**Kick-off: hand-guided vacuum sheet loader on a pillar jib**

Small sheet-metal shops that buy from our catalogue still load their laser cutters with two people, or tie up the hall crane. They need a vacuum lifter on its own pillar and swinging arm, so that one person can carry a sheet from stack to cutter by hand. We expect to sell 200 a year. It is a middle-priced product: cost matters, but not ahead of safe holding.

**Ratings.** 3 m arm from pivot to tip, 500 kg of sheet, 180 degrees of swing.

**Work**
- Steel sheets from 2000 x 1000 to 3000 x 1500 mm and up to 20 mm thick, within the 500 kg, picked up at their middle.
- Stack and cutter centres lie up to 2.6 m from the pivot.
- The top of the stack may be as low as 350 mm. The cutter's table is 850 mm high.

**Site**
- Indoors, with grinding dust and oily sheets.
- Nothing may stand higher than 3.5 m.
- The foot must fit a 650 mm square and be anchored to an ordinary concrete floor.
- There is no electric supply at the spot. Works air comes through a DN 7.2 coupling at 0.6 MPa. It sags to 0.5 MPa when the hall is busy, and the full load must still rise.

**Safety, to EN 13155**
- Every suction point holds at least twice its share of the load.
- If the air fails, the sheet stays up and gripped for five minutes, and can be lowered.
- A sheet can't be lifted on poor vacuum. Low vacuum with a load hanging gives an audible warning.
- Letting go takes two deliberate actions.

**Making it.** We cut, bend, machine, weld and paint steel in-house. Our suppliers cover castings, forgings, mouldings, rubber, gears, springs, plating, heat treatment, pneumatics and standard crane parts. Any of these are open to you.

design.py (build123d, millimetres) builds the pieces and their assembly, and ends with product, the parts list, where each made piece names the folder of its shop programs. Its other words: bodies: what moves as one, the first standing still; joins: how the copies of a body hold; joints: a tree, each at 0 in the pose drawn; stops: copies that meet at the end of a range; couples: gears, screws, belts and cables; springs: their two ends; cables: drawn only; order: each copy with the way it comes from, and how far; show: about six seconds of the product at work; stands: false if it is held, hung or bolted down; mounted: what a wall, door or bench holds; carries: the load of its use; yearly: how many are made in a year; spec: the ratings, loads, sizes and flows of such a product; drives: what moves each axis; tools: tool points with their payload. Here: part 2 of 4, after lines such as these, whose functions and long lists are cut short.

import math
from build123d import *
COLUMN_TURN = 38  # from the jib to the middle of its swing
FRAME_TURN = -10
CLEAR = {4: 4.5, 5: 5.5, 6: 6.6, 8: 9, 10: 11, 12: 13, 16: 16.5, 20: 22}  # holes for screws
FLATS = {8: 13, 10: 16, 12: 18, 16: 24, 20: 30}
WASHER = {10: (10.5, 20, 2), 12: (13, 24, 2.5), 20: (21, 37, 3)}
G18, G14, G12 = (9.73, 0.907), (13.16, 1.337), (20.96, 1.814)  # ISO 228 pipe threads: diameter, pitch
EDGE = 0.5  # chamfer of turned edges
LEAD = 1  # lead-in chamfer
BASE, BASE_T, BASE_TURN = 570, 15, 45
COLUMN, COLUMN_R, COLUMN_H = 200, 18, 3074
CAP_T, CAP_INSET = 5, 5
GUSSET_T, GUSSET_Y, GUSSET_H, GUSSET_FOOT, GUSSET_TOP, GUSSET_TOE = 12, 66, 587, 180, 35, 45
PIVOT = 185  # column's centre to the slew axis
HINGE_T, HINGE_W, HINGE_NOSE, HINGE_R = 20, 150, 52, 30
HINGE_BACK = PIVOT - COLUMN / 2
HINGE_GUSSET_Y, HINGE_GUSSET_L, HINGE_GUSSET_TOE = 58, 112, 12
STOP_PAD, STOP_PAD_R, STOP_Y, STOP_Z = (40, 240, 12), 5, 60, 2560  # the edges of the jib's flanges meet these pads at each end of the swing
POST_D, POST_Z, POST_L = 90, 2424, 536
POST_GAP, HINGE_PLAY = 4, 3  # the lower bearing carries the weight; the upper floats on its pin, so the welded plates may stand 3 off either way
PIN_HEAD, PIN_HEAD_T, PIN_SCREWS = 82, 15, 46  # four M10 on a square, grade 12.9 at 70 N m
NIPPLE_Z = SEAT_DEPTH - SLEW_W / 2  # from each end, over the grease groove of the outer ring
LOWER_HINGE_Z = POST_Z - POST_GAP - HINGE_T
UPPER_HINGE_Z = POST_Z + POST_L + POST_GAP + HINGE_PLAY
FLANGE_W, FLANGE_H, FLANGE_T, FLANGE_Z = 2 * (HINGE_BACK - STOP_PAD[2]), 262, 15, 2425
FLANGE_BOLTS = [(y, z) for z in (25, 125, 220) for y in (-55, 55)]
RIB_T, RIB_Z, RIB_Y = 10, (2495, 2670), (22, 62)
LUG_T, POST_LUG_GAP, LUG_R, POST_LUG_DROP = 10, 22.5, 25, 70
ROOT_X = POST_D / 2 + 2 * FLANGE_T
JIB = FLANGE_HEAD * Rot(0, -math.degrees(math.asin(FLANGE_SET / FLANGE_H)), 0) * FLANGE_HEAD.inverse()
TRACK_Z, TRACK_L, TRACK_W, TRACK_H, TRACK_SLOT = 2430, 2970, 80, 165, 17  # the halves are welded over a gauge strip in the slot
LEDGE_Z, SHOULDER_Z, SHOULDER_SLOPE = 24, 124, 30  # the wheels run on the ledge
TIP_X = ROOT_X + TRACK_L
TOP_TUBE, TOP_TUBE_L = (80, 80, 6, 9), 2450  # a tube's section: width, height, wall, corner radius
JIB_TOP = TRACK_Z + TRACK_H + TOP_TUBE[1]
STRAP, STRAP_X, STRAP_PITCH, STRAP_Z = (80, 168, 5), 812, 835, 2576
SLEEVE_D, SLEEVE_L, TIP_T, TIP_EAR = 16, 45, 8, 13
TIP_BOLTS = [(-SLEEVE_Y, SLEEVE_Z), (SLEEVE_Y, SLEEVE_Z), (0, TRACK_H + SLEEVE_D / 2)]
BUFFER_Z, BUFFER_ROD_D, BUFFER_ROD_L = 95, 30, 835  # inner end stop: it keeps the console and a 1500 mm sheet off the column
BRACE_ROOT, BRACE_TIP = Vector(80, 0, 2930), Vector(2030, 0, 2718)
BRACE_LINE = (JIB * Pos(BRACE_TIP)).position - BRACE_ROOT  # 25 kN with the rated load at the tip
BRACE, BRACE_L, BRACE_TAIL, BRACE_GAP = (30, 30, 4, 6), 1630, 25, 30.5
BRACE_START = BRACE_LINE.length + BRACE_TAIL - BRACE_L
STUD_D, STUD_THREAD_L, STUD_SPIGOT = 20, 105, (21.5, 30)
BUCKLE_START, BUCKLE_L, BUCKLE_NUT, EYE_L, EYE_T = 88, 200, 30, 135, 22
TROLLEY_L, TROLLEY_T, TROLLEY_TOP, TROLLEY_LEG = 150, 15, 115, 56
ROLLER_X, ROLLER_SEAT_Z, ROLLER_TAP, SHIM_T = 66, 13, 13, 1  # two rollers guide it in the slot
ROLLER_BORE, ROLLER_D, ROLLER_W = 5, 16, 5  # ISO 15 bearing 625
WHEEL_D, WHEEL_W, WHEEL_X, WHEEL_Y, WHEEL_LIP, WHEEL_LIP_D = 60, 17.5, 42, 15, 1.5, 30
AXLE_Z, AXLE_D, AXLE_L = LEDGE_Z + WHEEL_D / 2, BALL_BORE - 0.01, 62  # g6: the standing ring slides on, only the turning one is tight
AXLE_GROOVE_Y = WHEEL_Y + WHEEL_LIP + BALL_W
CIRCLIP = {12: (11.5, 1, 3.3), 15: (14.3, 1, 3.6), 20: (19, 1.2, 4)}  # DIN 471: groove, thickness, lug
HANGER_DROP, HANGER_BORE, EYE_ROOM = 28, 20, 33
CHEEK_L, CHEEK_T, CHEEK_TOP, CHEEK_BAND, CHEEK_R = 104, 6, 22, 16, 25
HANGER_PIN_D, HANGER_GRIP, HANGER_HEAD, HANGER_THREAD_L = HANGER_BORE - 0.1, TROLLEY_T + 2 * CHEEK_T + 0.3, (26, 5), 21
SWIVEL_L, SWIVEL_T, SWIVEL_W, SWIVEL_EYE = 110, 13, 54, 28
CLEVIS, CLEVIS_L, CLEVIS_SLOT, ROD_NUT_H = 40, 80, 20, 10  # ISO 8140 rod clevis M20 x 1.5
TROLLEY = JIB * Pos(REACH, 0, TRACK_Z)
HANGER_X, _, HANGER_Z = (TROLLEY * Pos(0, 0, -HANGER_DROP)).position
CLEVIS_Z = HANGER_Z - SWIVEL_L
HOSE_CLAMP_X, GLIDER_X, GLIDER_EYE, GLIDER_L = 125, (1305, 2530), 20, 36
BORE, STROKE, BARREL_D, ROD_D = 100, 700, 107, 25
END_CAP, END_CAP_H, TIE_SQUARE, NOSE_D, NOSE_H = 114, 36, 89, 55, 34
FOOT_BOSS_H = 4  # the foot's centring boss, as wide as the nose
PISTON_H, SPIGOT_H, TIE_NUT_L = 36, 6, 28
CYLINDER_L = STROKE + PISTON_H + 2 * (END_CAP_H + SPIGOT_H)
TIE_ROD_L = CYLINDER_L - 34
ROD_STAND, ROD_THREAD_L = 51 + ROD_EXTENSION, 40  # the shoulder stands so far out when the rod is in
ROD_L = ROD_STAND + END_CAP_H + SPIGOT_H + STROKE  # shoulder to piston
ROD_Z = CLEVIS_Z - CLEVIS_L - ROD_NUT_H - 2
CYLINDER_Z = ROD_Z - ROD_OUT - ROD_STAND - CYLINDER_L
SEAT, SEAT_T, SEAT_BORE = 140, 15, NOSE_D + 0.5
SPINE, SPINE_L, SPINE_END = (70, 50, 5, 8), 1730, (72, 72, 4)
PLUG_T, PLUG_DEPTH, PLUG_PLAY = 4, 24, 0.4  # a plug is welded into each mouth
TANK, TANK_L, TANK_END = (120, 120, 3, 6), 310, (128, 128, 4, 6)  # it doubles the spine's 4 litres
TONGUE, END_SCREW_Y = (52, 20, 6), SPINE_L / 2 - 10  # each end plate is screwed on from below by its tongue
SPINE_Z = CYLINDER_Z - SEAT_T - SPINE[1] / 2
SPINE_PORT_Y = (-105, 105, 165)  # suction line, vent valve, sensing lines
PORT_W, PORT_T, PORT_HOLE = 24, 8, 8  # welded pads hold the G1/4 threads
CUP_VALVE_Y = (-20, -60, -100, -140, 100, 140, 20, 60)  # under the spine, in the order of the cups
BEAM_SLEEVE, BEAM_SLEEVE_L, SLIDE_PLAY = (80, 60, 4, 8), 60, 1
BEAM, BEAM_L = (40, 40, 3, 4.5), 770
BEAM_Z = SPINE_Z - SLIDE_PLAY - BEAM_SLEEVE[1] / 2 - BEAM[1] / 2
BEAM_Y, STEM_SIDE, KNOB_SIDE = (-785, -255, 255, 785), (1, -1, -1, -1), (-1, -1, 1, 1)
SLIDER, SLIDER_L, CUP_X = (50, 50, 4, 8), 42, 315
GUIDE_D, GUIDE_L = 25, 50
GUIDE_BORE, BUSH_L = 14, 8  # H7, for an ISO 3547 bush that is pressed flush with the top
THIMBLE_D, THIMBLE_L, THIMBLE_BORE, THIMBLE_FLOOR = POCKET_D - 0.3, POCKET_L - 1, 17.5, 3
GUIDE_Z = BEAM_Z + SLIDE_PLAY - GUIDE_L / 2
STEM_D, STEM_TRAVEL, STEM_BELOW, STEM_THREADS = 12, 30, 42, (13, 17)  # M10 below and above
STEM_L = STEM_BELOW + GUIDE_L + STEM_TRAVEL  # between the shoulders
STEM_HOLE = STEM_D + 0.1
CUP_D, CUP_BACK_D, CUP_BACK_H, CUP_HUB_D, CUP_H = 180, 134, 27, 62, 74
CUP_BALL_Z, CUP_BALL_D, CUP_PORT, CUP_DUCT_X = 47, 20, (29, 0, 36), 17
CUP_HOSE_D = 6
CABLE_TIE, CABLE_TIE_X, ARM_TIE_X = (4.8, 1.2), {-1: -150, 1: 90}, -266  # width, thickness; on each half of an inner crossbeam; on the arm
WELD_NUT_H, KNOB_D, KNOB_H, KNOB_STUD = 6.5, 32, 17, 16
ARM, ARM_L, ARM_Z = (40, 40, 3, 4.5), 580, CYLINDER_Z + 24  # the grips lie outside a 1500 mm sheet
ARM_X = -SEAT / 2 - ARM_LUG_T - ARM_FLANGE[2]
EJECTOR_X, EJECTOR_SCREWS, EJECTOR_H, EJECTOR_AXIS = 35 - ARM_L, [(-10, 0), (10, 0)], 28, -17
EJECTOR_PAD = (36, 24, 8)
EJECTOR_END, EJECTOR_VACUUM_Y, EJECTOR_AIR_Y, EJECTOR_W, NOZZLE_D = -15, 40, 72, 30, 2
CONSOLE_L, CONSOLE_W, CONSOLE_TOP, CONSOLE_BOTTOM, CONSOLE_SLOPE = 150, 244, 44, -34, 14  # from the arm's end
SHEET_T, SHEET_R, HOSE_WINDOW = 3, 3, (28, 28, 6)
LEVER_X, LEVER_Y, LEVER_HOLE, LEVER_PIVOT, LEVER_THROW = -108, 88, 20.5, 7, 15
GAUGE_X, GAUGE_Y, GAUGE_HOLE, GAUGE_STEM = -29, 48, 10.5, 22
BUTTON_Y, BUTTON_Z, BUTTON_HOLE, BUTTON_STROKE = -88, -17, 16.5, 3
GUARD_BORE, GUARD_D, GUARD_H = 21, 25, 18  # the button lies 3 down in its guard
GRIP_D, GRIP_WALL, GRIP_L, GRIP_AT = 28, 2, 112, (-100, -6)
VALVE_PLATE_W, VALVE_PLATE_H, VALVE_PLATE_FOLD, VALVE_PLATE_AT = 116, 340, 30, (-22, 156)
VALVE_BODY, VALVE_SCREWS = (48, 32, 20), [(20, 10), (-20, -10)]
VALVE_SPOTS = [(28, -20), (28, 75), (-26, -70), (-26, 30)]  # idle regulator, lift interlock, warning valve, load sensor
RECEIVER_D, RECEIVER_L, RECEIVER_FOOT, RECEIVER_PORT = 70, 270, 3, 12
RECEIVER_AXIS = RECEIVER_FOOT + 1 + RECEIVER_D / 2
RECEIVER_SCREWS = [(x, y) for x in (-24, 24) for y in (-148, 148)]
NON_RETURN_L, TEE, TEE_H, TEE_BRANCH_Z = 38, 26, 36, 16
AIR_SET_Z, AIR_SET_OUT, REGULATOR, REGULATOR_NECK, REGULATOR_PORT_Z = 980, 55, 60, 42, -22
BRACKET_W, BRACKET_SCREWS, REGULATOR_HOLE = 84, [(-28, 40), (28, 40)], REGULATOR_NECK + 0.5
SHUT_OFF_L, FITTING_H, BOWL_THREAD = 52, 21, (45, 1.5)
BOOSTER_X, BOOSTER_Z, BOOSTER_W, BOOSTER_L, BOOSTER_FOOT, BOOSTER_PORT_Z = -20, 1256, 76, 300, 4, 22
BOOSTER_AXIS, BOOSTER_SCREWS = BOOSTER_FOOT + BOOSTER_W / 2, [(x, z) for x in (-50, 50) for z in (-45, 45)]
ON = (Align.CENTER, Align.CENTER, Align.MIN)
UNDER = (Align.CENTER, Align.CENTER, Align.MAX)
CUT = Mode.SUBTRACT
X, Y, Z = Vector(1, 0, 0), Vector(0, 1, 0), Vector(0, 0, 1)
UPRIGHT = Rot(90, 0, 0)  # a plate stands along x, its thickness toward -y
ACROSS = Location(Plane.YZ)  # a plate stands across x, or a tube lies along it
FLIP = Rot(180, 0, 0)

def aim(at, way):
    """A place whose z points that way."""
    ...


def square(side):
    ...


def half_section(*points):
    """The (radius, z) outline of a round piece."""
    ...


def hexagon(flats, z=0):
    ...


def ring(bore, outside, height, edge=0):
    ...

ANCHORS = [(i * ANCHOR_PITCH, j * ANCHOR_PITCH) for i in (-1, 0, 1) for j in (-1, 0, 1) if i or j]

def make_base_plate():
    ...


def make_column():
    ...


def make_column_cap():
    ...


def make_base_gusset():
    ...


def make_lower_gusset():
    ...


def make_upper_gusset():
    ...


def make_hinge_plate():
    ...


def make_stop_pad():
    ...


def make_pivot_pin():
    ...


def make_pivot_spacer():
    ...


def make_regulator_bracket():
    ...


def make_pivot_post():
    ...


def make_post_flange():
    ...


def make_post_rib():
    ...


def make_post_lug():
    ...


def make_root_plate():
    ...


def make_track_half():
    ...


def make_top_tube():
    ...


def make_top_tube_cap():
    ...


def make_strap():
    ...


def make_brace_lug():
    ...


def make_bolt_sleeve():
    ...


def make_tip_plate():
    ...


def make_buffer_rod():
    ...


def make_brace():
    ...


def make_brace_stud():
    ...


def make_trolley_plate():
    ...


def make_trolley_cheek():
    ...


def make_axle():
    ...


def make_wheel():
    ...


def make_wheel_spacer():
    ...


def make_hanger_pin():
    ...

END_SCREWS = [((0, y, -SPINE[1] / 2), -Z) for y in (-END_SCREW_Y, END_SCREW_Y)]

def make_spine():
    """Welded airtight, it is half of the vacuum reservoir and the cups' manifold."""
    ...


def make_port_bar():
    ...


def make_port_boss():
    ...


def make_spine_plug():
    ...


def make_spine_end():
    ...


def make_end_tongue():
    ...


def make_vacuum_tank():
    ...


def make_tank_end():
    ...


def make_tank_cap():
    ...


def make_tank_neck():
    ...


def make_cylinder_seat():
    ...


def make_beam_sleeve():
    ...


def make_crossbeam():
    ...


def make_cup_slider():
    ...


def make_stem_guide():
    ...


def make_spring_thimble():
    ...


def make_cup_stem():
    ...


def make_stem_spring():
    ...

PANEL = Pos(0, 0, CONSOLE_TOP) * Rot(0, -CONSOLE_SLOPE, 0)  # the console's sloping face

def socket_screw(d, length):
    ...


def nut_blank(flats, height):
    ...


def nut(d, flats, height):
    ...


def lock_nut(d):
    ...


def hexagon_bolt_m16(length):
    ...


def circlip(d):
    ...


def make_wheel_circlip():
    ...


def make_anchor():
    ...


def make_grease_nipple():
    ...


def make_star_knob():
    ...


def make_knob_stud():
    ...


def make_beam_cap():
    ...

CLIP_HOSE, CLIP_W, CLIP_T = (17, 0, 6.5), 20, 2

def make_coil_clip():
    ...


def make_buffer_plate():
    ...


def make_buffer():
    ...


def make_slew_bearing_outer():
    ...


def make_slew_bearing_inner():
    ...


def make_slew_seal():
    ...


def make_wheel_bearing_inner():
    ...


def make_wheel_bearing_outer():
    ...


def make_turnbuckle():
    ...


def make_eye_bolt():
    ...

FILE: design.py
def hose_carrier(play):
    """A shoe on the track's ledges, a neck in its slot, and an eye for the hose."""
    with BuildPart() as carrier:
        with BuildSketch(Plane.YZ):
            with Locations((0, LEDGE_Z)):
                RectangleRounded(56, 10, 2, align=(Align.CENTER, Align.MIN))
                Rectangle(TRACK_SLOT - 1, LEDGE_Z + GLIDER_EYE, align=(Align.CENTER, Align.MAX))
            with Locations((0, -play)):
                RectangleRounded(32, 8, 2, align=(Align.CENTER, Align.MAX))
            with Locations((0, -GLIDER_EYE)):
                Circle(12)
        extrude(amount=GLIDER_L / 2, both=True)
        with Locations((0, 0, -GLIDER_EYE - 6)):
            Cone(4, 10, 16, align=UNDER)  # the hose's clamping nut
        with Locations(aim((0, 0, -GLIDER_EYE), X)):
            Hole(5.5)
    return carrier.part


def make_hose_glider():
    return hose_carrier(1)


def make_hose_clamp():
    return hose_carrier(0)


def swivel_bow():
    """Half of the swivel, hanging from its pin at the origin."""
    with BuildPart() as bow:
        with BuildSketch(Plane.XZ):
            with Locations((0, -13)):
                RectangleRounded(SWIVEL_W, 72, SWIVEL_W / 2 - 1)
            with Locations((0, HANGER_PIN_D / 2 - SWIVEL_EYE / 2)):
                Circle(SWIVEL_EYE / 2, mode=CUT)
                Rectangle(SWIVEL_EYE, 20, align=(Align.CENTER, Align.MAX), mode=CUT)
            with Locations((0, -27)):
                RectangleRounded(SWIVEL_EYE, 20, 7, mode=CUT)
        extrude(amount=SWIVEL_T / 2, both=True)
        flanks = bow.faces().sort_by(Axis.Y)
        fillet(flanks[0].edges() + flanks[-1].edges(), 3.5)
        with Locations((0, 0, 0.1 - SWIVEL_L / 2)):
            Cylinder(15, 17, align=ON)
    return bow.part


SWIVEL_SEAT = 17.1  # from the swivel's middle to its thrust face


def make_swivel_top():
    with BuildPart() as top:
        add(swivel_bow())
        with Locations((0, 0, SWIVEL_SEAT - SWIVEL_L / 2)):
            Cylinder(7.1, SWIVEL_SEAT, align=UNDER, mode=CUT)
            Cylinder(11.5, 10, align=ON, mode=CUT)
    return top.part


def make_swivel_bottom():
    with BuildPart() as bottom:
        add(swivel_bow(), rotation=(180, 0, 0))
        with Locations((0, 0, SWIVEL_L / 2 + SWIVEL_SEAT)):
            Cylinder(7, SWIVEL_SEAT + 1, align=UNDER)
            Cylinder(11, 9, align=ON)  # the shank's head on its thrust bearing
    return bottom.part


def make_rod_clevis():
    with BuildPart() as clevis:
        with Locations((0, 0, 25)):
            Box(CLEVIS, CLEVIS, 78, align=UNDER)
        chamfer(clevis.edges().filter_by(Axis.Y).group_by(Axis.Z)[-1], 10)
        chamfer(clevis.edges().filter_by(Axis.Z), 3)
        Cylinder(17, CLEVIS_L, align=UNDER)
        Box(2 * CLEVIS, CLEVIS_SLOT, 2 * CLEVIS, mode=CUT)
        Cylinder(20 / 2, CLEVIS_L, align=UNDER, mode=CUT)
        with Locations(UPRIGHT):
            Hole(HANGER_BORE / 2)
    return clevis.part


def make_clevis_pin():
    r, groove = HANGER_PIN_D / 2, CIRCLIP[20][0] / 2
    with BuildPart() as pin:
        revolve(half_section((0, -3), (12, -3), (13, -2), (13, 0), (r, 0), (r, CLEVIS), (groove, CLEVIS), (groove, CLEVIS + 1.3), (r, CLEVIS + 1.3), (r, CLEVIS + 3), (r - 1, CLEVIS + 4), (0, CLEVIS + 4)), Axis.Z)
    return pin.part


# ---------------------------------------------------------------- bought: lift cylinder
def cylinder_cap():
    """Mounting face on z = 0, spigot toward +z, G1/2 port toward +y."""
    with BuildPart() as cap:
        with BuildSketch():
            RectangleRounded(END_CAP, END_CAP, 10)
        extrude(amount=END_CAP_H)
        Cylinder(BORE / 2, END_CAP_H + SPIGOT_H, align=ON)
        with Locations((0, 0, END_CAP_H + 1.5)):
            add(ring(BORE - 3.2, BORE + 1, 3), mode=CUT)  # O-ring groove
        with Locations((0, 0, 12)):
            Cylinder(20, END_CAP_H, align=ON, mode=CUT)  # cushion chamber
        with Locations(*[Pos(x, y) * FLIP for x, y in square(TIE_SQUARE)]):
            CounterBoreHole(5.1, 8, TIE_NUT_L)
        with Locations(aim((0, END_CAP / 2, END_CAP_H / 2), Y)):
            CounterBoreHole(5, G12[0] / 2, 13, END_CAP / 2 - 15)
        with Locations(aim((24, END_CAP / 2, END_CAP_H / 2), Y)):
            Hole(4, 3)  # cushion screw
    return cap.part


def make_cylinder_foot():
    with BuildPart() as foot:
        add(cylinder_cap())
        Cylinder(NOSE_D / 2, FOOT_BOSS_H, align=UNDER)
        chamfer(foot.edges().sort_by(Axis.Z)[0], LEAD)
    return foot.part


def make_cylinder_head():
    with BuildPart() as head:
        add(cylinder_cap())
        Cylinder(NOSE_D / 2, NOSE_H, align=UNDER)
        chamfer(head.edges().sort_by(Axis.Z)[0], 2)
        Hole(ROD_D / 2 + 0.5)
        with Locations((0, 0, -18)):
            Cylinder(15, 30, align=ON, mode=CUT)  # bush
        with Locations((0, 0, 3 - NOSE_H)):
            Cylinder(17.5, 9, align=ON, mode=CUT)  # seal and wiper
    return head.part


def make_cylinder_barrel():
    return ring(BORE, BARREL_D, CYLINDER_L - 2 * END_CAP_H)


def make_tie_rod():
    with BuildPart() as rod:
        Cylinder(10 / 2, TIE_ROD_L)
    return rod.part


def make_tie_nut():
    return ring(10, 16, TIE_NUT_L, EDGE)


def make_barrel_seal():
    with BuildPart() as seal:
        with BuildSketch(Plane.XZ):
            with Locations((BORE / 2 - 0.8, 0)):
                SlotOverall(2.3, 1.6, rotation=90)  # a 2 mm cord, squeezed
        revolve(axis=Axis.Z)
    return seal.part


def make_rod_bush():
    return ring(ROD_D + 0.06, 30, 30)


def lip_ring(bore, outside, height):
    """A U-ring whose lips face +z."""
    a, b = bore / 2, outside / 2
    with BuildPart() as seal:
        revolve(half_section((a + 0.4, 0), (b - 0.4, 0), (b, height - 2), (b, height), (b - 1.3, height), ((a + b) / 2, height / 2), (a + 1.3, height), (a, height), (a, height - 2)), Axis.Z)
    return seal.part


def make_rod_seal():
    return lip_ring(ROD_D, 35, 9)


def make_piston_seal():
    return lip_ring(BORE - 14, BORE, 7)


def make_wear_band():
    return ring(BORE - 5, BORE - 0.1, 8)


def make_piston():
    with BuildPart() as piston:
        Cylinder(BORE / 2 - 0.5, PISTON_H)
        with Locations((0, 0, 8), (0, 0, -15)):
            add(ring(BORE - 14, BORE, 7), mode=CUT)
        with Locations((0, 0, -4)):
            add(ring(BORE - 5, BORE, 8), mode=CUT)
        Hole(20 / 2)
    return piston.part


def make_piston_rod():
    with BuildPart() as rod:
        Cylinder(ROD_D / 2, ROD_L, align=UNDER)
        Cylinder(20 / 2, ROD_L + PISTON_H + 20, align=UNDER)
        Cylinder(20 / 2, ROD_THREAD_L, align=ON)
        chamfer(rod.edges().sort_by(Axis.Z)[-1], LEAD)
        with Locations((-16, 0, 0), (16, 0, 0)):
            Box(10, ROD_D, 10, align=UNDER, mode=CUT)  # spanner flats
    return rod.part


# ---------------------------------------------------------------- bought: suction cup, its lip on z = 0
def make_cup_plate():
    with BuildPart() as back:
        revolve(half_section((0, 17), (62, 17), (62, 23), (CUP_HUB_D / 2, 23), (CUP_HUB_D / 2, 43), (CUP_HUB_D / 2 - 1, 44), (16, 44), (16, 53), (15, 54), (0, 54)), Axis.Z)
        with Locations((0, 0, CUP_BALL_Z)):
            Sphere(CUP_BALL_D / 2 + 0.05, mode=CUT)
        with Locations(aim(CUP_PORT, X)):
            Cylinder(8.5, 5, align=ON, mode=CUT)
            CounterBoreHole(3, G18[0] / 2, 8, CUP_PORT[0] - CUP_DUCT_X + 3)
        with Locations((CUP_DUCT_X, 0, CUP_PORT[2])):
            Cylinder(2.5, CUP_PORT[2], align=UNDER, mode=CUT)
    return back.part


def make_suction_cup():
    lip, back = CUP_D / 2, CUP_BACK_D / 2
    with BuildPart() as cup:
        with BuildSketch(Plane.XZ) as section:
            with BuildLine():
                Polyline((back, 18), (back, CUP_BACK_H), (CUP_HUB_D / 2, CUP_BACK_H), (CUP_HUB_D / 2, 23), (62, 23), (62, 17), (0, 17), (0, 12), (back - 3, 12), (lip - 3, 0), (lip, 0), (lip, 2))
                RadiusArc((lip, 2), (back, 18), -70)
            make_face()
            fillet(section.vertices().sort_by_distance((back, CUP_BACK_H, 0))[0], 3)
        revolve(axis=Axis.Z)
        with Locations((0, 0, 12)), PolarLocations(42, 8):
            Box(30, 6, 4, align=UNDER)  # pads that keep thin sheet flat
        with Locations((CUP_DUCT_X, 0, 0)):
            Hole(2.5)
    return cup.part


def make_cup_ball():
    with BuildPart() as stud:
        with Locations((0, 0, CUP_BALL_Z)):
            Sphere(CUP_BALL_D / 2)
            Cylinder(5, 14, align=ON)
        with Locations((0, 0, CUP_H - 16)):
            add(nut_blank(17, 16))
        with Locations((0, 0, CUP_H)):
            Hole(10 / 2, STEM_THREADS[0] + 1.5)
    return stud.part


# ---------------------------------------------------------------- bought: pneumatics
# Push-in ports of each unit: name -> (mouth, the way that the hose leaves, hose diameter).
LIFT_PORTS = {"air": ((18, 19, -12), Y, 8), "up": ((38, 19, -12), Y, 8), "down": ((58, 19, -12), Y, 4)}
VACUUM_PORTS = {"air": ((18, -19, -12), -Y, 8), "grip": ((58, 0, -43), -Z, 8), "release": ((-4, -19, -25), -Y, 4)}
BUTTON_PORTS = {"in": ((14, 18, 6), Y, 4), "out": ((14, 18, -6), Y, 4)}
RECEIVER_TEE_PORTS = {"lift": ((6, 0, 36), Z, 8), "warning": ((-7, 0, 36), Z, 4)}
VACUUM_TEE_PORTS = {name: ((20, y, 14), X, 4) for name, y in (("gauge", -11), ("interlock", 0), ("warning", 11))}
IDLE_PORTS = {"in": ((8, -26, 10), -Y, 8), "through": ((8, 26, 10), Y, 8), "out": ((-8, 26, 10), Y, 8)}
WARNING_PORTS = {"in": ((0, 26, 10), Y, 4), "vacuum": ((0, -22, 28), -Y, 4)}
INTERLOCK_PORTS = {"full": ((8, -26, 10), -Y, 8), "idle": ((-8, -26, 10), -Y, 8), "out": ((8, 26, 10), Y, 8), "vacuum": WARNING_PORTS["vacuum"]}
SENSOR_PORTS = {
    "pilot": ((8, 26, 10), Y, 4), "air": ((-8, 26, 10), Y, 4), "warning": ((0, -26, 10), -Y, 4),
    "gauge": ((8, 8, 30), Z, 4), "release": ((8, -6, 30), Z, 4), "vent": ((-8, -6, 30), Z, 4),
}
WHISTLE_PORT = ((0, -VALVE_BODY[1] / 2, VALVE_BODY[2] / 2), -Y)
VENT_PORTS = {"pilot": ((20, 0, 36), X, 4)}
LOAD_VALVE_PORTS = {"air": ((0, 22, -42), -Z, 8), "pilot": ((0, 42, -24), -Z, 4), "sense": ((-22, 22, 0), -X, 4)}
CUP_VALVE_PORTS = {"out": ((24, 0, 22), X, CUP_HOSE_D)}
INLINE_PORTS = {"in": ((0, 0, 25), Z, 8), "out": ((0, 0, -25), -Z, 8)}
UNION_PORTS = {"in": ((0, 0, 22), Z, 10), "out": ((0, 0, -22), -Z, 8)}
FITTING_PORT, GAUGE_PORT = ((0, 0, FITTING_H), Z, 8), ((0, 0, -GAUGE_STEM), -Z, 4)
CHECK_PORT, PRESET_PORT = ((0, 0, 30), Z, 8), ((0, 0, 45), Z, 8)
HOSE_IN = 8  # a hose goes so far into its port


def push_in_ports(ports, length):
    """Adds the ports' bosses, collars and bores to the unit that is being built."""
    for mouth, way, d in ports.values():
        with Locations(aim(mouth, way)):
            Cylinder(d / 2 + 2, 3, align=UNDER)
            with Locations((0, 0, -2)):
                Cylinder(d / 2 + 3, min(length, Vector(mouth).length) - 2, align=UNDER)
    for mouth, way, d in ports.values():
        with Locations(aim(mouth, way)):
            Cylinder(d / 2 + 0.1, HOSE_IN, align=UNDER, mode=CUT)
            Cylinder(d * 0.35, min(length + 2, Vector(mouth).length), align=UNDER, mode=CUT)


def straight_fitting(thread, flats, hose, height=FITTING_H):
    with BuildPart() as fitting:
        extrude(hexagon(flats), 6)
        Cylinder(thread[0] / 2, 7, align=UNDER)
        chamfer(fitting.edges().sort_by(Axis.Z)[0], 0.6)
        Cylinder(hose / 2 + 2.8, height - 3, align=ON)
        Cylinder(hose / 2 + 2, height, align=ON)
        with Locations((0, 0, height)):
            CounterBoreHole(hose / 2 - 1, hose / 2 + 0.1, HOSE_IN)
    return fitting.part


def silencer(thread, flats, length):
    with BuildPart() as body:
        extrude(hexagon(flats), 6)
        Cylinder(thread[0] / 2, 7, align=UNDER)
        Cone(flats / 2 - 0.5, flats / 2 - 2, length, align=ON)
        with Locations((0, 0, -7)):
            Cylinder(thread[0] / 2 - 2.5, length + 4, align=ON, mode=CUT)
    return body.part


def lever_valve(ports):
    """Its shoulder lies under the panel on z = 0."""
    with BuildPart() as valve:
        with Locations((31, 0, 0)):
            Box(90, 22, 35, align=UNDER)
        fillet(valve.edges().filter_by(Axis.Z), 2)
        Cylinder(20 / 2, 13, align=ON)
        with Locations((0, 0, LEVER_PIVOT)):
            Sphere(6.05, mode=CUT)
            Cone(3.5, 5.5, 6, align=ON, mode=CUT)
        push_in_ports(ports, 10)
    return valve.part


def make_valve_lever():
    with BuildPart() as lever:
        Sphere(6)
        Cylinder(3, 20, align=ON)
        with Locations((0, 0, 16)):
            Cone(4.5, 6.5, 32, align=ON)
        fillet(lever.edges().sort_by(Axis.Z)[-1], 3)
    return lever.part


def make_release_valve():
    """Its shoulder lies behind the console's front on x = 0."""
    with BuildPart() as valve:
        Box(26, 22, 24, align=(Align.MIN, Align.CENTER, Align.CENTER))
        with Locations(aim((0, 0, 0), -X)):
            Cylinder(16 / 2, 10, align=ON)
            Cylinder(4.05, 10, align=ON, mode=CUT)
        push_in_ports(BUTTON_PORTS, 10)
    return valve.part


def make_release_button():
    with BuildPart() as button:
        with Locations(aim((-BUTTON_STROKE, 0, 0), -X)):
            Cylinder(4, 10, align=ON)
            with Locations((0, 0, 10)):
                Cylinder(7, 5, align=ON)
        fillet(button.edges().sort_by(Axis.X)[0], 2)
    return button.part


def make_button_nut():
    with BuildPart() as guard:
        add(nut_blank(GUARD_D + 2, 5))
        Cylinder(GUARD_D / 2, GUARD_H, align=ON)
        with Locations((0, 0, GUARD_H)):
            CounterBoreHole(16 / 2, GUARD_BORE / 2, GUARD_H - 5)
        chamfer(guard.faces().sort_by(Axis.Z)[-1].edges(), EDGE)
    return guard.part


def make_gauge():
    with BuildPart() as gauge:
        Cylinder(20, 11, align=ON)
        chamfer(gauge.edges().sort_by(Axis.Z)[-1], 1)
        with Locations((0, 0, 9)):
            Cylinder(17.5, 2, align=ON, mode=CUT)
            Cylinder(2, 1.2, align=ON)
            Box(14, 1.2, 1, rotation=(0, 0, -30), align=(Align.MIN, Align.CENTER, Align.MIN))  # pointer
            with PolarLocations(15.5, 11, -135, 270, endpoint=True):
                Box(3, 0.6, 0.6, mode=CUT)  # scale
        Cylinder(10 / 2, GAUGE_STEM, align=UNDER)
        with Locations((0, 0, -GAUGE_STEM)):
            Cylinder(2.1, HOSE_IN, align=ON, mode=CUT)
    return gauge.part


def hose_branch(ports, head, bore):
    """A G1/4 stud whose swivelling head has several push-in ports."""
    with BuildPart() as branch:
        extrude(hexagon(17), 6)
        Cylinder(G14[0] / 2, 7, align=UNDER)
        with Locations((0, 0, 6)):
            Box(*head, align=ON)
        push_in_ports(ports, 14)
        with Locations((0, 0, 9)):
            Box(*(side - 5 for side in head), align=ON, mode=CUT)
        Cylinder(bore / 2, 20, mode=CUT)
    return branch.part


def tapped_ports(size, *mouths, depth=9):
    """Adds pipe threads to the unit that is being built; each mouth is a point and the way out."""
    with Locations(*[aim(*mouth) for mouth in mouths]):
        CounterBoreHole(size[0] / 4, size[0] / 2, depth, depth + 6)


def plate_valve(ports, head_d, head_at=(0, 0)):
    """It lies on the valve plate on z = 0; the round head holds its diaphragm or setting screw."""
    with BuildPart() as valve:
        Box(*VALVE_BODY, align=ON)
        fillet(valve.edges().filter_by(Axis.Z), 2)
        with Locations((*head_at, VALVE_BODY[2])):
            Cylinder(head_d / 2, 16, align=ON)
        chamfer(valve.edges().sort_by(Axis.Z)[-1], LEAD)
        with Locations(*VALVE_SCREWS):
            Hole(CLEAR[4] / 2)
        push_in_ports(ports, 12)
    return valve.part


def make_warning_valve():
    with BuildPart() as valve:
        add(plate_valve(WARNING_PORTS, 28))
        tapped_ports(G18, WHISTLE_PORT)
    return valve.part


def make_whistle():
    with BuildPart() as whistle:
        add(silencer(G18, 14, 40))
        with Locations((6, 0, 16)):
            Box(9, 14, 5, mode=CUT)  # its mouth
    return whistle.part


RECEIVER_MOUTHS = [((-side * RECEIVER_PORT, RECEIVER_L / 2, RECEIVER_AXIS + side * RECEIVER_PORT), Y) for side in (1, -1)]  # in, out
TEE_MOUTHS = [((0, 0, TEE_H), Z), ((-TEE / 2, 0, TEE_BRANCH_Z), -X)]  # supply, ejector


def make_receiver():
    """It stands along y, its feet on z = 0."""
    span, height = (2 * side for side in RECEIVER_SCREWS[-1])
    with BuildPart() as receiver:
        with Locations(aim((0, 0, RECEIVER_AXIS), Y)):
            Cylinder(RECEIVER_D / 2, RECEIVER_L)
            fillet(receiver.edges().filter_by(GeomType.CIRCLE), 5)
            Cylinder(RECEIVER_D / 2 - 2.5, RECEIVER_L - 24, mode=CUT)
        for end in (-1, 1):
            with Locations((0, end * (height / 2 - 8))):
                Box(span + 14, 32, RECEIVER_FOOT, align=ON)
            with Locations((0, end * (RECEIVER_L / 2 - 8))):
                Box(24, 5, RECEIVER_FOOT + 5, align=ON)
        with Locations(aim((0, -RECEIVER_L / 2, RECEIVER_AXIS), -Y)):
            add(nut_blank(14, 6))
            Cylinder(4, 16, align=ON)  # drain cock
        with Locations(*RECEIVER_SCREWS):
            Hole(CLEAR[4] / 2)
        tapped_ports(G14, *RECEIVER_MOUTHS)
    return receiver.part


def make_non_return_valve():
    with BuildPart() as valve:
        add(nut_blank(17, NON_RETURN_L))
        Cylinder(G14[0] / 2, 7, align=UNDER)
        tapped_ports(G14, ((0, 0, NON_RETURN_L), Z))
        Hole(3.5)
    return valve.part


def make_supply_tee():
    with BuildPart() as tee:
        Box(TEE, 19, TEE_H, align=ON)
        fillet(tee.edges().filter_by(Axis.Z), 1.5)
        Cylinder(G14[0] / 2, 7, align=UNDER)
        tapped_ports(G14, *TEE_MOUTHS, depth=8)
        Hole(3.5)
    return tee.part


def inline_unit(ports, d, length):
    with BuildPart() as unit:
        Cylinder(d / 2, length)
        chamfer(unit.edges().filter_by(GeomType.CIRCLE), EDGE)
        push_in_ports(ports, 25)
    return unit.part


def make_ejector():
    """It hangs under the arm from z = 0."""
    with BuildPart() as ejector:
        with Locations((0, EJECTOR_END, 0)):
            Box(EJECTOR_W, 100, EJECTOR_H, align=(Align.CENTER, Align.MIN, Align.MAX))
        chamfer(ejector.edges().filter_by(Axis.Y), EDGE)
        with Locations(*EJECTOR_SCREWS):
            Hole(CLEAR[5] / 2)
        with Locations(aim((0, EJECTOR_END, EJECTOR_AXIS), -Y)):
            CounterBoreHole(3.5, G14[0] / 2, 9, EJECTOR_VACUUM_Y - EJECTOR_END + 5)  # diffuser
            Hole(NOZZLE_D / 2, EJECTOR_AIR_Y - EJECTOR_END)  # nozzle
        with Locations(*[aim((-EJECTOR_W / 2, y, EJECTOR_AXIS), -X) for y in (EJECTOR_VACUUM_Y, EJECTOR_AIR_Y)]):
            CounterBoreHole(3, G14[0] / 2, 9, EJECTOR_W / 2 + 2)
    return ejector.part


def make_load_valve():
    """Pilot-operated check valve with throttle; it seats on y = 0."""
    with BuildPart() as valve:
        with Locations(aim((0, 0, 0), Y)):
            Cylinder(G12[0] / 2, 10, align=UNDER)
            add(nut_blank(25, 8))
            Cylinder(11.5, 50, align=ON)
            Cylinder(6, 62, align=ON)  # throttle screw
            Cylinder(4.5, 52, mode=CUT)
        push_in_ports({"air": LOAD_VALVE_PORTS["air"]}, 37)
        push_in_ports({name: LOAD_VALVE_PORTS[name] for name in ("pilot", "sense")}, 14)
        with Locations(aim((8, 42, 0), X)):
            Cylinder(5, 12, align=ON)  # its button opens it by hand
    return valve.part


def make_vent_valve():
    """A spring holds it shut; pilot air opens its thread to the air round it."""
    with BuildPart() as valve:
        add(nut_blank(19, 7))
        Cylinder(G14[0] / 2, 7, align=UNDER)
        with Locations((0, 0, 7)):
            Cylinder(11, 37, align=ON)
        chamfer(valve.edges().sort_by(Axis.Z)[-1], LEAD)
        with Locations(aim((0, 0, 20), -X)):
            Cylinder(7, 16, align=ON)  # inlet strainer
        Cylinder(3.5, 28, mode=CUT)
        push_in_ports(VENT_PORTS, 12)
    return valve.part


def make_breather():
    """Its throttle sets the speed at which the empty frame rises."""
    with BuildPart() as breather:
        add(silencer(G12, 24, 18))
        with Locations((0, 0, 18)):
            add(nut_blank(10, 4))
            Cylinder(3, 12, align=ON)
        with Locations((0, 0, 30)):
            Box(8, 1, 3, mode=CUT)
    return breather.part


def make_cup_valve():
    with BuildPart() as valve:
        extrude(hexagon(17), 6)
        Cylinder(G14[0] / 2, 7, align=UNDER)
        Cylinder(8, 33, align=ON)
        with BuildSketch(Plane.XY.offset(33)):
            SlotOverall(26, 6)  # handle, open
        extrude(amount=8)
        Cylinder(3.2, 52, mode=CUT)
        push_in_ports(CUP_VALVE_PORTS, 20.5)
    return valve.part


def make_regulator():
    """Its shoulder lies under the bracket on z = 0."""
    with BuildPart() as body:
        Box(REGULATOR, REGULATOR, -2 * REGULATOR_PORT_Z, align=UNDER)
        fillet(body.edges().filter_by(Axis.Z), 8)
        Cylinder(REGULATOR_NECK / 2, 14, align=ON)
        Cylinder(BOWL_THREAD[0] / 2, 10 - 2 * REGULATOR_PORT_Z, align=UNDER)
        Cylinder(14, 45 - 2 * REGULATOR_PORT_Z, align=UNDER)  # filter element
        with Locations((0, 0, 14)):
            Cone(19, 17, 46, align=ON)  # setting knob
        with Locations(aim((0, REGULATOR / 2, REGULATOR_PORT_Z), Y)):
            Cylinder(20, 20, align=ON)  # its gauge
        with Locations(*[aim((side * REGULATOR / 2, 0, REGULATOR_PORT_Z), X * side) for side in (-1, 1)]):
            CounterBoreHole(5, G12[0] / 2, 13, REGULATOR / 2)
    return body.part


BOOSTER_AIR, BOOSTER_VENTS = ([((side * BOOSTER_W / 2, BOOSTER_AXIS, z), X * side) for z in (-BOOSTER_PORT_Z, BOOSTER_PORT_Z)] for side in (1, -1))  # in, out; exhaust, relief


def make_booster():
    """Two barrels about a valve block; its foot lies against the column on y = 0."""
    with BuildPart() as booster:
        with Locations((0, BOOSTER_AXIS, 0)):
            Box(BOOSTER_W, BOOSTER_W, 100)
            Cylinder(BOOSTER_W / 2 - 4, BOOSTER_L)
            with Locations(*[(0, 0, end * (BOOSTER_L / 2 - 7)) for end in (-1, 1)]):
                Box(BOOSTER_W, BOOSTER_W, 14)
            with Locations(*square(BOOSTER_W - 16)):
                Cylinder(4, BOOSTER_L)  # tie rods
        Box(120, BOOSTER_FOOT, 110, align=(Align.CENTER, Align.MIN, Align.CENTER))
        for z, height in ((-BOOSTER_PORT_Z, 45), (BOOSTER_PORT_Z, 20)):  # setting knob, gauge
            with Locations(aim((0, BOOSTER_FOOT + BOOSTER_W, z), Y)):
                Cylinder(20, height, align=ON)
        with Locations(*[aim((x, BOOSTER_FOOT, z), Y) for x, z in BOOSTER_SCREWS]):
            Hole(CLEAR[8] / 2)
        tapped_ports(G12, *BOOSTER_AIR)
        tapped_ports(G14, *BOOSTER_VENTS)
    return booster.part


def make_relief_valve():
    with BuildPart() as valve:
        add(silencer(G14, 17, 42))
        with Locations(aim((0, 0, 14), X)):
            Hole(2.5)  # it blows off here
    return valve.part


def make_filter_bowl():
    with BuildPart() as bowl:
        Cylinder(26, 95, align=UNDER)
        fillet(bowl.edges().sort_by(Axis.Z)[0], 16)
        Cylinder(6, 112, align=UNDER)  # drain
        Cylinder(BOWL_THREAD[0] / 2, 78, align=UNDER, mode=CUT)
    return bowl.part


def make_shut_off_valve():
    with BuildPart() as valve:
        extrude(hexagon(27), SHUT_OFF_L)
        Cylinder(G12[0] / 2, 11, align=UNDER)
        with Locations(aim((0, 0, 22), Y)):
            Cylinder(7, 26, align=ON)
        with Locations((0, 27, 14)):
            Box(16, 4, 80, align=ON)  # lever, open
        with Locations((0, 0, SHUT_OFF_L)):
            CounterBoreHole(6, G12[0] / 2, 13)
    return valve.part


def make_inlet_plug():
    with BuildPart() as plug:
        revolve(half_section((0, -10), (G12[0] / 2, -10), (G12[0] / 2, 0), (6, 0), (6, 16), (4.7, 17), (4.7, 20), (6, 21), (6, 23), (5, 24), (5, 29), (0, 29)), Axis.Z)
        extrude(hexagon(24), 8)
        Hole(3.6)
    return plug.part


# ---------------------------------------------------------------- places
SIDES = (-1, 1)
HINGE = Rot(0, 0, COLUMN_TURN)  # on the slew axis, square to the column
PILLAR = HINGE * Pos(-PIVOT, 0, 0)
FLOOR = PILLAR * Rot(0, 0, BASE_TURN)
HINGE_FACES = [HINGE * Pos(0, 0, LOWER_HINGE_Z), HINGE * Pos(0, 0, UPPER_HINGE_Z + HINGE_T) * FLIP]  # outer faces, z toward the post
POST_ENDS = [Pos(0, 0, POST_Z), Pos(0, 0, POST_Z + POST_L) * FLIP]  # z into the post
TIE = Location(Plane(origin=BRACE_ROOT, x_dir=Y, z_dir=BRACE_LINE))
BUFFERS = [JIB * aim((ROOT_X + BUFFER_ROD_L, 0, TRACK_Z + BUFFER_Z), X), JIB * aim((TIP_X, 0, TRACK_Z + BUFFER_Z), -X)]
HUBS = [TROLLEY * aim((end * WHEEL_X, 0, AXLE_Z), Y * side) for end in SIDES for side in SIDES]
ROLLER_SEATS = [TROLLEY * Pos(end * ROLLER_X, 0, ROLLER_SEAT_Z) * FLIP for end in SIDES]
SWIVEL_TOP = Pos(HANGER_X, 0, HANGER_Z)
HANGER = SWIVEL_TOP * aim((0, -TROLLEY_T / 2 - CHEEK_T, 0), Y)
FRAME = Pos(HANGER_X, 0, 0) * Rot(0, 0, FRAME_TURN)
CLEVIS_PIN = FRAME * aim((0, -CLEVIS / 2, CLEVIS_Z), Y)
FOOT = FRAME * Pos(0, 0, CYLINDER_Z)
HEAD = FOOT * Pos(0, 0, CYLINDER_L) * Rot(0, 180, 0)
PISTON = FRAME * Pos(0, 0, ROD_Z - ROD_L - PISTON_H / 2)
SLEEVES = [FRAME * Pos(side * SLIDE_PLAY, y, SPINE_Z - SLIDE_PLAY) * Rot(0, 0, 90 - 90 * side) for y, side in zip(BEAM_Y, KNOB_SIDE)]
SLIDERS = [FRAME * Pos(end * CUP_X, y, BEAM_Z + SLIDE_PLAY) for y in BEAM_Y for end in SIDES]
CUP_SPOTS = [(end, y + side * (SLIDER[0] + GUIDE_D) / 2) for y, side in zip(BEAM_Y, STEM_SIDE) for end in SIDES]
GUIDES = [FRAME * Pos(end * CUP_X, y, GUIDE_Z) * Rot(0, 0, 90 + 90 * end) for end, y in CUP_SPOTS]  # x toward the spine
STEMS = [guide * Pos(0, 0, -STEM_BELOW) for guide in GUIDES]
CUPS = [stem * Pos(0, 0, -CUP_H) for stem in STEMS]
CUP_FITTINGS = [cup * Pos(CUP_PORT) * ACROSS for cup in CUPS]
WELD_NUTS = [*[s * aim((BEAM_SLEEVE[0] / 2, 0, 0), X) for s in SLEEVES], *[s * Pos(0, 0, SLIDER[1] / 2) for s in SLIDERS]]
KNOBS = [seat * Pos(0, 0, KNOB_STUD - SLIDER[2] - 2 * SLIDE_PLAY) for seat in WELD_NUTS]  # each stud's tip bears on the tube
CUP_VALVES = [FRAME * Pos(0, y, SPINE_Z - SPINE[1] / 2 - PORT_T) * Rot(0, 0, 90 - 90 * end) * FLIP for y, (end, _) in zip(CUP_VALVE_Y, CUP_SPOTS)]
SPINE_PORTS = VACUUM_CHECK, VENT_VALVE, VACUUM_TEE = [FRAME * Pos(-SPINE[0] / 2 - PORT_T, y, SPINE_Z) * Rot(0, -90, 0) for y in SPINE_PORT_Y]
CABLE_TIES = {k: FRAME * Pos(CABLE_TIE_X[CUP_SPOTS[k - 1][0]], BEAM_Y[(k - 1) // 2], BEAM_Z) for k in (3, 4, 5, 6)}  # by the number of the cup
HANDLE = FRAME * Pos(ARM_X, 0, ARM_Z)
TANK_PLACE = FOOT * Pos(SEAT / 2, 0, 0) * ACROSS  # opposite the console, against the edge of the cylinder's seat
DESK = HANDLE * Pos(-ARM_L, 0, 0)
GRIPS = [DESK * aim((GRIP_AT[0], side * (CONSOLE_W / 2 + SHEET_T), GRIP_AT[1]), Y * side) for side in SIDES]
LIFT_VALVE, VACUUM_VALVE = (DESK * PANEL * Pos(LEVER_X, side * LEVER_Y, -SHEET_T) for side in SIDES)
AIR_GAUGE, VACUUM_GAUGE = (DESK * PANEL * Pos(GAUGE_X, side * GAUGE_Y, 0) for side in SIDES)
RELEASE_VALVE = DESK * Pos(SHEET_T - CONSOLE_L, BUTTON_Y, BUTTON_Z)
EJECTOR = HANDLE * Pos(EJECTOR_X, 0, -ARM[1] / 2 - EJECTOR_PAD[2])
SUCTION_FITTING, EJECTOR_FITTING = (EJECTOR * Pos(-EJECTOR_W / 2, y, EJECTOR_AXIS) * ACROSS * FLIP for y in (EJECTOR_VACUUM_Y, EJECTOR_AIR_Y))
VACUUM_FILTER = FOOT * Pos(-174, -60, 58) * Rot(0, -32, 0)
VALVE_PLATE = FOOT * Location(Plane(origin=(*VALVE_PLATE_AT, VALVE_PLATE_H / 2 - SEAT_T), x_dir=-Y, z_dir=-X))  # y up, z toward the console
PLATE_VALVES = IDLE_REGULATOR, LIFT_INTERLOCK, WARNING_VALVE, LOAD_SENSOR = [VALVE_PLATE * Pos(x, y) for x, y in VALVE_SPOTS]
RECEIVER = VALVE_PLATE * Pos(0, 0, -SHEET_T) * Rot(0, 180, 0)
NON_RETURN, RECEIVER_TEE = (RECEIVER * Location(Plane(origin=mouth, x_dir=across, z_dir=out)) for (mouth, out), across in zip(RECEIVER_MOUTHS, (Z, -Z)))
SUPPLY_TEE = NON_RETURN * Pos(0, 0, NON_RETURN_L)
COIL_FITTING, EJECTOR_REGULATOR = (SUPPLY_TEE * aim(*mouth) for mouth in TEE_MOUTHS)
LOAD_VALVE = FOOT * Pos(0, END_CAP / 2, CYLINDER_L - END_CAP_H / 2)
COIL_R, COIL_PITCH, COIL_TURNS, COIL_Z = 24, 8.5, 15.25, CYLINDER_L + 42  # the coiled hose lies round the rod; the rod's nut and the clevis's shank pass into it
COIL_TOP = COIL_Z + COIL_PITCH * COIL_TURNS
COIL_CLIP = FOOT * Pos(-TIE_SQUARE / 2, TIE_SQUARE / 2, CYLINDER_L) * Rot(0, 0, -30)
UNION = FOOT * Pos(-28, 46, COIL_TOP + 78) * Rot(0, -33, 0)
AIR_BRACKET = PILLAR * Pos(0, COLUMN / 2, AIR_SET_Z)
AIR_SET = AIR_BRACKET * Pos(0, AIR_SET_OUT, 0)
SHUT_OFF = AIR_SET * Pos(-REGULATOR / 2, 0, REGULATOR_PORT_Z) * Rot(0, -90, 0)
BOOSTER = PILLAR * Pos(BOOSTER_X, COLUMN / 2, BOOSTER_Z)
SUPPLY_FITTINGS = [AIR_SET * aim((REGULATOR / 2, 0, REGULATOR_PORT_Z), X), *[BOOSTER * aim(*mouth) for mouth in BOOSTER_AIR]]

if __name__ == "__main__":

    def at(places, piece):
        return [place * piece for place in places]

    screw_m8x16, screw_m10x30, washer_m12 = socket_screw(8, 16), socket_screw(10, 30), ring(*WASHER[12])

    assembly = Compound(children=[
        FLOOR * make_base_plate(),  # Base plate-1
        PILLAR * Pos(0, 0, BASE_T) * make_column(),  # Column-1
        PILLAR * Pos(0, 0, COLUMN_H - CAP_T) * make_column_cap(),  # Column cap-1
        *at([PILLAR * Rot(0, 0, a) * Pos(COLUMN / 2, side * GUSSET_Y + GUSSET_T / 2, BASE_T) * UPRIGHT for a in (0, 90, 180, 270) for side in SIDES], make_base_gusset()),  # Base gusset
        *at([face * Pos(0, 0, HINGE_T) * FLIP for face in HINGE_FACES], make_hinge_plate()),  # Hinge plate
        *at([HINGE_FACES[0] * FLIP * Pos(-HINGE_BACK, side * HINGE_GUSSET_Y + GUSSET_T / 2, 0) * UPRIGHT for side in SIDES], make_lower_gusset()),  # Lower gusset
        *at([HINGE_FACES[1] * FLIP * Pos(-HINGE_BACK, side * HINGE_GUSSET_Y + GUSSET_T / 2, 0) * UPRIGHT for side in SIDES], make_upper_gusset()),  # Upper gusset
        *at([PILLAR * Pos(COLUMN / 2, side * STOP_Y, STOP_Z) * ACROSS for side in SIDES], make_stop_pad()),  # Stop pad
        *at([FLOOR * Pos(x, y, 0) for x, y in ANCHORS], make_anchor()),  # Anchor
        *at([FLOOR * Pos(x, y, BASE_T) for x, y in ANCHORS], ring(*WASHER[20])),  # Anchor washer
        *at([FLOOR * Pos(x, y, BASE_T + WASHER[20][2]) for x, y in ANCHORS], nut(20, FLATS[20], 18)),  # Anchor nut
        *at(BUFFERS, make_buffer_plate()),  # Buffer plate
        *at(BUFFERS, make_buffer()),  # Buffer

        AIR_BRACKET * make_regulator_bracket(),  # Regulator bracket-1
        *at([AIR_BRACKET * aim((x, SHEET_T, z), Y) for x, z in BRACKET_SCREWS], screw_m8x16),  # Bracket screw
        AIR_SET * make_regulator(),  # Regulator-1
        AIR_SET * Pos(0, 0, 2 * REGULATOR_PORT_Z) * make_filter_bowl(),  # Filter bowl-1
        AIR_SET * Pos(0, 0, SHEET_T) * nut(REGULATOR_NECK, 50, 8),  # Regulator nut-1
        SHUT_OFF * make_shut_off_valve(),  # Shut off valve-1
        SHUT_OFF * Pos(0, 0, SHUT_OFF_L) * make_inlet_plug(),  # Inlet plug-1
        BOOSTER * make_booster(),  # Booster-1
        *at([BOOSTER * aim((x, BOOSTER_FOOT, z), Y) for x, z in BOOSTER_SCREWS], screw_m8x16),  # Booster screw
        BOOSTER * aim(*BOOSTER_VENTS[1]) * make_relief_valve(),  # Relief valve-1
        *at(SUPPLY_FITTINGS, straight_fitting(G12, 24, 10)),  # Supply fitting

        *at(HINGE_FACES, make_pivot_pin()),  # Pivot pin
        *at([face * Pos(x, y, -PIN_HEAD_T) * FLIP for face in HINGE_FACES for x, y in square(PIN_SCREWS)], screw_m10x30),  # Pin screw
        *at([end * Pos(0, 0, -POST_GAP) for end in POST_ENDS], make_pivot_spacer()),  # Pivot spacer
        *at([end * Pos(0, 0, NIPPLE_Z) for end in POST_ENDS], make_slew_bearing_inner()),  # Slew bearing inner
        *at([end * Pos(0, 0, NIPPLE_Z) for end in POST_ENDS], make_slew_bearing_outer()),  # Slew bearing outer
        *at(POST_ENDS, make_slew_seal()),  # Slew seal
        POST_ENDS[0] * make_pivot_post(),  # Pivot post-1
        *at([aim((0, POST_D / 2, POST_Z + z), Y) for z in (NIPPLE_Z, POST_L - NIPPLE_Z)], make_grease_nipple()),  # Grease nipple
        JIB * Pos(POST_D / 2, 0, FLANGE_Z) * ACROSS * make_post_flange(),  # Post flange-1
        *at([JIB * place for z in RIB_Z for place in (Pos(0, 0, z + RIB_T) * FLIP, Pos(0, 0, z))], make_post_rib()),  # Post rib
        *at([Pos(BRACE_ROOT + Y * y) * UPRIGHT for y in (-POST_LUG_GAP / 2, POST_LUG_GAP / 2 + LUG_T)], make_post_lug()),  # Post lug

        JIB * Pos(ROOT_X - FLANGE_T, 0, FLANGE_Z) * ACROSS * make_root_plate(),  # Root plate-1
        *at([JIB * Pos(ROOT_X + TRACK_L / 2, 0, TRACK_Z) * Rot(0, 0, a) for a in (180, 0)], make_track_half()),  # Track half
        JIB * Pos(ROOT_X, 0, JIB_TOP - TOP_TUBE[1] / 2) * ACROSS * make_top_tube(),  # Top tube-1
        JIB * Pos(ROOT_X + TOP_TUBE_L, 0, JIB_TOP - TOP_TUBE[1] / 2) * ACROSS * make_top_tube_cap(),  # Top tube cap-1
        *at([JIB * Pos(STRAP_X + k * STRAP_PITCH, y, STRAP_Z) * UPRIGHT for y in (-TRACK_W / 2, TRACK_W / 2 + STRAP[2]) for k in range(3)], make_strap()),  # Strap
        *at([JIB * Pos(BRACE_TIP + Y * y) * UPRIGHT for y in (-BRACE_GAP / 2, BRACE_GAP / 2 + LUG_T)], make_brace_lug()),  # Brace lug
        *at([JIB * aim((ROOT_X, y, FLANGE_Z + z), X) for y, z in FLANGE_BOLTS], socket_screw(12, 50)),  # Root bolt
        *at([JIB * aim((POST_D / 2, y, FLANGE_Z + z), -X) for y, z in FLANGE_BOLTS], lock_nut(12)),  # Root nut
        JIB * aim((ROOT_X, 0, TRACK_Z + BUFFER_Z), X) * make_buffer_rod(),  # Buffer rod-1
        JIB * aim((ROOT_X - FLANGE_T, 0, TRACK_Z + BUFFER_Z), -X) * screw_m10x30,  # Buffer rod screw-1
        *at([JIB * aim((TIP_X - SLEEVE_L, y, TRACK_Z + z), X) for y, z in TIP_BOLTS], make_bolt_sleeve()),  # Bolt sleeve
        JIB * Pos(TIP_X, 0, TRACK_Z) * ACROSS * make_tip_plate(),  # Tip plate-1
        *at([JIB * aim((TIP_X - SLEEVE_L, y, TRACK_Z + z), -X) for y, z in TIP_BOLTS], socket_screw(8, 65)),  # Tip bolt
        *at([JIB * aim((TIP_X + TIP_T, y, TRACK_Z + z), X) for y, z in TIP_BOLTS], lock_nut(8)),  # Tip nut
        TIE * Pos(0, 0, BRACE_START) * make_brace(),  # Brace-1
        TIE * Pos(0, 0, BRACE_START) * make_brace_stud(),  # Brace stud-1
        TIE * Pos(0, 0, BUCKLE_START) * make_turnbuckle(),  # Turnbuckle-1
        TIE * Pos(0, 0, BUCKLE_START + BUCKLE_L) * nut(STUD_D, FLATS[STUD_D], STUD_D / 2),  # Turnbuckle nut-1
        TIE * make_eye_bolt(),  # Eye bolt-1
        aim(BRACE_ROOT - Y * (POST_LUG_GAP / 2 + LUG_T), -Y) * hexagon_bolt_m16(70),  # Post lug bolt-1
        JIB * aim(BRACE_TIP - Y * (BRACE_GAP / 2 + LUG_T), -Y) * hexagon_bolt_m16(80),  # Brace bolt-1
        *at([aim(BRACE_ROOT + Y * (POST_LUG_GAP / 2 + LUG_T), Y), JIB * aim(BRACE_TIP + Y * (BRACE_GAP / 2 + LUG_T), Y)], lock_nut(16)),  # Brace nut
        JIB * Pos(HOSE_CLAMP_X, 0, TRACK_Z) * make_hose_clamp(),  # Hose clamp-1
        *at([JIB * Pos(x, 0, TRACK_Z) for x in GLIDER_X], make_hose_glider()),  # Hose glider

        TROLLEY * Pos(0, TROLLEY_T / 2, 0) * UPRIGHT * make_trolley_plate(),  # Trolley plate-1
        *at([TROLLEY * Pos(0, y, -HANGER_DROP) * UPRIGHT for y in (-TROLLEY_T / 2, TROLLEY_T / 2 + CHEEK_T)], make_trolley_cheek()),  # Trolley cheek
        *at(HUBS[::2], make_axle()),  # Axle
        *at([hub * Pos(0, 0, TROLLEY_T / 2) for hub in HUBS], make_wheel_spacer()),  # Wheel spacer
        *at([hub * Pos(0, 0, WHEEL_Y) for hub in HUBS], make_wheel()),  # Wheel
        *at([hub * Pos(0, 0, WHEEL_Y + WHEEL_LIP) for hub in HUBS], make_wheel_bearing_inner()),  # Wheel bearing inner
        *at([hub * Pos(0, 0, WHEEL_Y + WHEEL_LIP) for hub in HUBS], make_wheel_bearing_outer()),  # Wheel bearing outer
        *at([hub * Pos(0, 0, AXLE_GROOVE_Y) for hub in HUBS], circlip(15)),  # Axle circlip
        *at([hub * Pos(0, 0, AXLE_GROOVE_Y) for hub in HUBS], make_wheel_circlip()),  # Wheel circlip
        *at(ROLLER_SEATS, ring(ROLLER_BORE + 0.1, 8, SHIM_T)),  # Roller shim
        *at([seat * Pos(0, 0, SHIM_T) for seat in ROLLER_SEATS], ring(ROLLER_BORE, 8.6, ROLLER_W)),  # Guide roller inner
        *at([seat * Pos(0, 0, SHIM_T) for seat in ROLLER_SEATS], ring(9, ROLLER_D, ROLLER_W, 0.3)),  # Guide roller outer
        *at([seat * Pos(0, 0, SHIM_T + ROLLER_W) for seat in ROLLER_SEATS], socket_screw(5, 16)),  # Roller screw
        HANGER * make_hanger_pin(),  # Hanger pin-1
        HANGER * Pos(0, 0, HANGER_GRIP) * washer_m12,  # Hanger washer-1
        HANGER * Pos(0, 0, HANGER_GRIP + WASHER[12][2]) * lock_nut(12),  # Hanger nut-1
        SWIVEL_TOP * make_swivel_top(),  # Swivel top-1
        FRAME * Pos(0, 0, CLEVIS_Z) * make_swivel_bottom(),  # Swivel bottom-1
        FRAME * Pos(0, 0, CLEVIS_Z) * make_rod_clevis(),  # Rod clevis-1
        CLEVIS_PIN * make_clevis_pin(),  # Clevis pin-1
        CLEVIS_PIN * Pos(0, 0, CLEVIS) * circlip(20),  # Clevis circlip-1
        FRAME * Pos(0, 0, CLEVIS_Z - CLEVIS_L - ROD_NUT_H) * nut(20, FLATS[20], ROD_NUT_H),  # Rod nut-1

        FRAME * Pos(0, 0, ROD_Z) * make_piston_rod(),  # Piston rod-1
        PISTON * make_piston(),  # Piston-1
        *at([PISTON * Pos(0, 0, 8), PISTON * FLIP * Pos(0, 0, 8)], make_piston_seal()),  # Piston seal
        PISTON * Pos(0, 0, -4) * make_wear_band(),  # Wear band-1
        PISTON * FLIP * Pos(0, 0, PISTON_H / 2) * nut(20, FLATS[20], 16),  # Piston nut-1
        FOOT * make_cylinder_foot(),  # Cylinder foot-1
        HEAD * make_cylinder_head(),  # Cylinder head-1
        FOOT * Pos(0, 0, END_CAP_H) * make_cylinder_barrel(),  # Cylinder barrel-1
        *at([cap * Pos(0, 0, END_CAP_H + SPIGOT_H / 2) for cap in (FOOT, HEAD)], make_barrel_seal()),  # Barrel seal
        *at([FOOT * Pos(x, y, CYLINDER_L / 2) for x, y in square(TIE_SQUARE)], make_tie_rod()),  # Tie rod
        *at([cap * Pos(x, y, 0) for cap in (FOOT, HEAD) for x, y in square(TIE_SQUARE)], make_tie_nut()),  # Tie nut
        HEAD * Pos(0, 0, -18) * make_rod_bush(),  # Rod bush-1
        HEAD * Pos(0, 0, 3 - NOSE_H) * make_rod_seal(),  # Rod seal-1
        *at([FOOT * Pos(x, y, -SEAT_T) * FLIP for x, y in square(TIE_SQUARE)], screw_m10x30),  # Cylinder screw
        FOOT * aim((0, END_CAP / 2, END_CAP_H / 2), Y) * make_breather(),  # Breather-1
        LOAD_VALVE * make_load_valve(),  # Load valve-1
        COIL_CLIP * make_coil_clip(),  # Coil clip-1
        COIL_CLIP * Pos(0, 0, CLIP_T) * socket_screw(10, 16),  # Clip screw-1

        FRAME * Pos(0, 0, SPINE_Z) * make_spine(),  # Spine-1
        *at([FRAME * Pos(0, y, SPINE_Z + (SPINE[1] - SPINE[0]) / 2) * UPRIGHT for y in (-SPINE_L / 2, SPINE_L / 2 + SPINE_END[2])], make_spine_end()),  # Spine end
        *at([FRAME * Pos(0, side * (SPINE_L / 2 - PLUG_DEPTH), SPINE_Z - PLUG_PLAY / 2) * Rot(side * 90, 0, 0) for side in SIDES], make_spine_plug()),  # Spine plug
        *at([FRAME * Pos(0, side * END_SCREW_Y, SPINE_Z - SPINE[1] / 2 + SPINE[2]) for side in SIDES], make_end_tongue()),  # End tongue
        *at([FRAME * Pos(0, 0, SPINE_Z) * aim(*screw) for screw in END_SCREWS], socket_screw(6, 12)),  # End screw
        FOOT * Pos(0, 0, -SEAT_T) * make_cylinder_seat(),  # Cylinder seat-1
        TANK_PLACE * Pos(0, 0, TANK_END[2]) * make_vacuum_tank(),  # Vacuum tank-1
        TANK_PLACE * make_tank_end(),  # Tank end-1
        TANK_PLACE * Pos(0, 0, TANK_END[2] + TANK_L) * make_tank_cap(),  # Tank cap-1
        FRAME * Pos(SPINE[0] / 2, 0, SPINE_Z) * ACROSS * make_tank_neck(),  # Tank neck-1
        FRAME * Pos(0, 0, SPINE_Z - SPINE[1] / 2) * FLIP * make_port_bar(),  # Port bar-1
        *at([port * Pos(0, 0, -PORT_T) for port in SPINE_PORTS], make_port_boss()),  # Port boss
        *at(SLEEVES, make_beam_sleeve()),  # Beam sleeve
        *at([FRAME * Pos(0, y, BEAM_Z) for y in BEAM_Y], make_crossbeam()),  # Crossbeam
        *at([FRAME * aim((end * BEAM_L / 2, y, BEAM_Z), X * end) for y in BEAM_Y for end in SIDES], make_beam_cap()),  # Beam cap
        *at(SLIDERS, make_cup_slider()),  # Cup slider
        *at(WELD_NUTS, nut(8, 14, WELD_NUT_H)),  # Weld nut
        *at(KNOBS, make_star_knob()),  # Star knob
        *at(KNOBS, make_knob_stud()),  # Knob stud
        *at(GUIDES, make_stem_guide()),  # Stem guide
        *at([guide * Pos(0, 0, GUIDE_L - BUSH_L) for guide in GUIDES], ring(STEM_HOLE, GUIDE_BORE, BUSH_L, 0.3)),  # Stem bush
        *at(GUIDES, make_spring_thimble()),  # Spring thimble
        *at([guide * Pos(0, 0, THIMBLE_FLOOR) for guide in GUIDES], make_stem_spring()),  # Stem spring
        *at(STEMS, make_cup_stem()),  # Cup stem
        *at([guide * FLIP for guide in GUIDES], washer_m12),  # Seat washer
        *at([guide * FLIP * Pos(0, 0, WASHER[12][2]) for guide in GUIDES], circlip(12)),  # Stem circlip
        *at([stem * Pos(0, 0, STEM_L) for stem in STEMS], ring(*WASHER[10])),  # Stem washer
        *at([stem * Pos(0, 0, STEM_L + WASHER[10][2]) for stem in STEMS], lock_nut(10)),  # Stem nut
        *at(CUPS, make_cup_ball()),  # Cup ball
        *at(CUPS, make_cup_plate()),  # Cup plate
        *at(CUPS, make_suction_cup()),  # Suction cup
        *at(CUP_FITTINGS, straight_fitting(G18, 13, CUP_HOSE_D)),  # Cup fitting
        *at(CUP_VALVES, make_cup_valve()),  # Cup valve
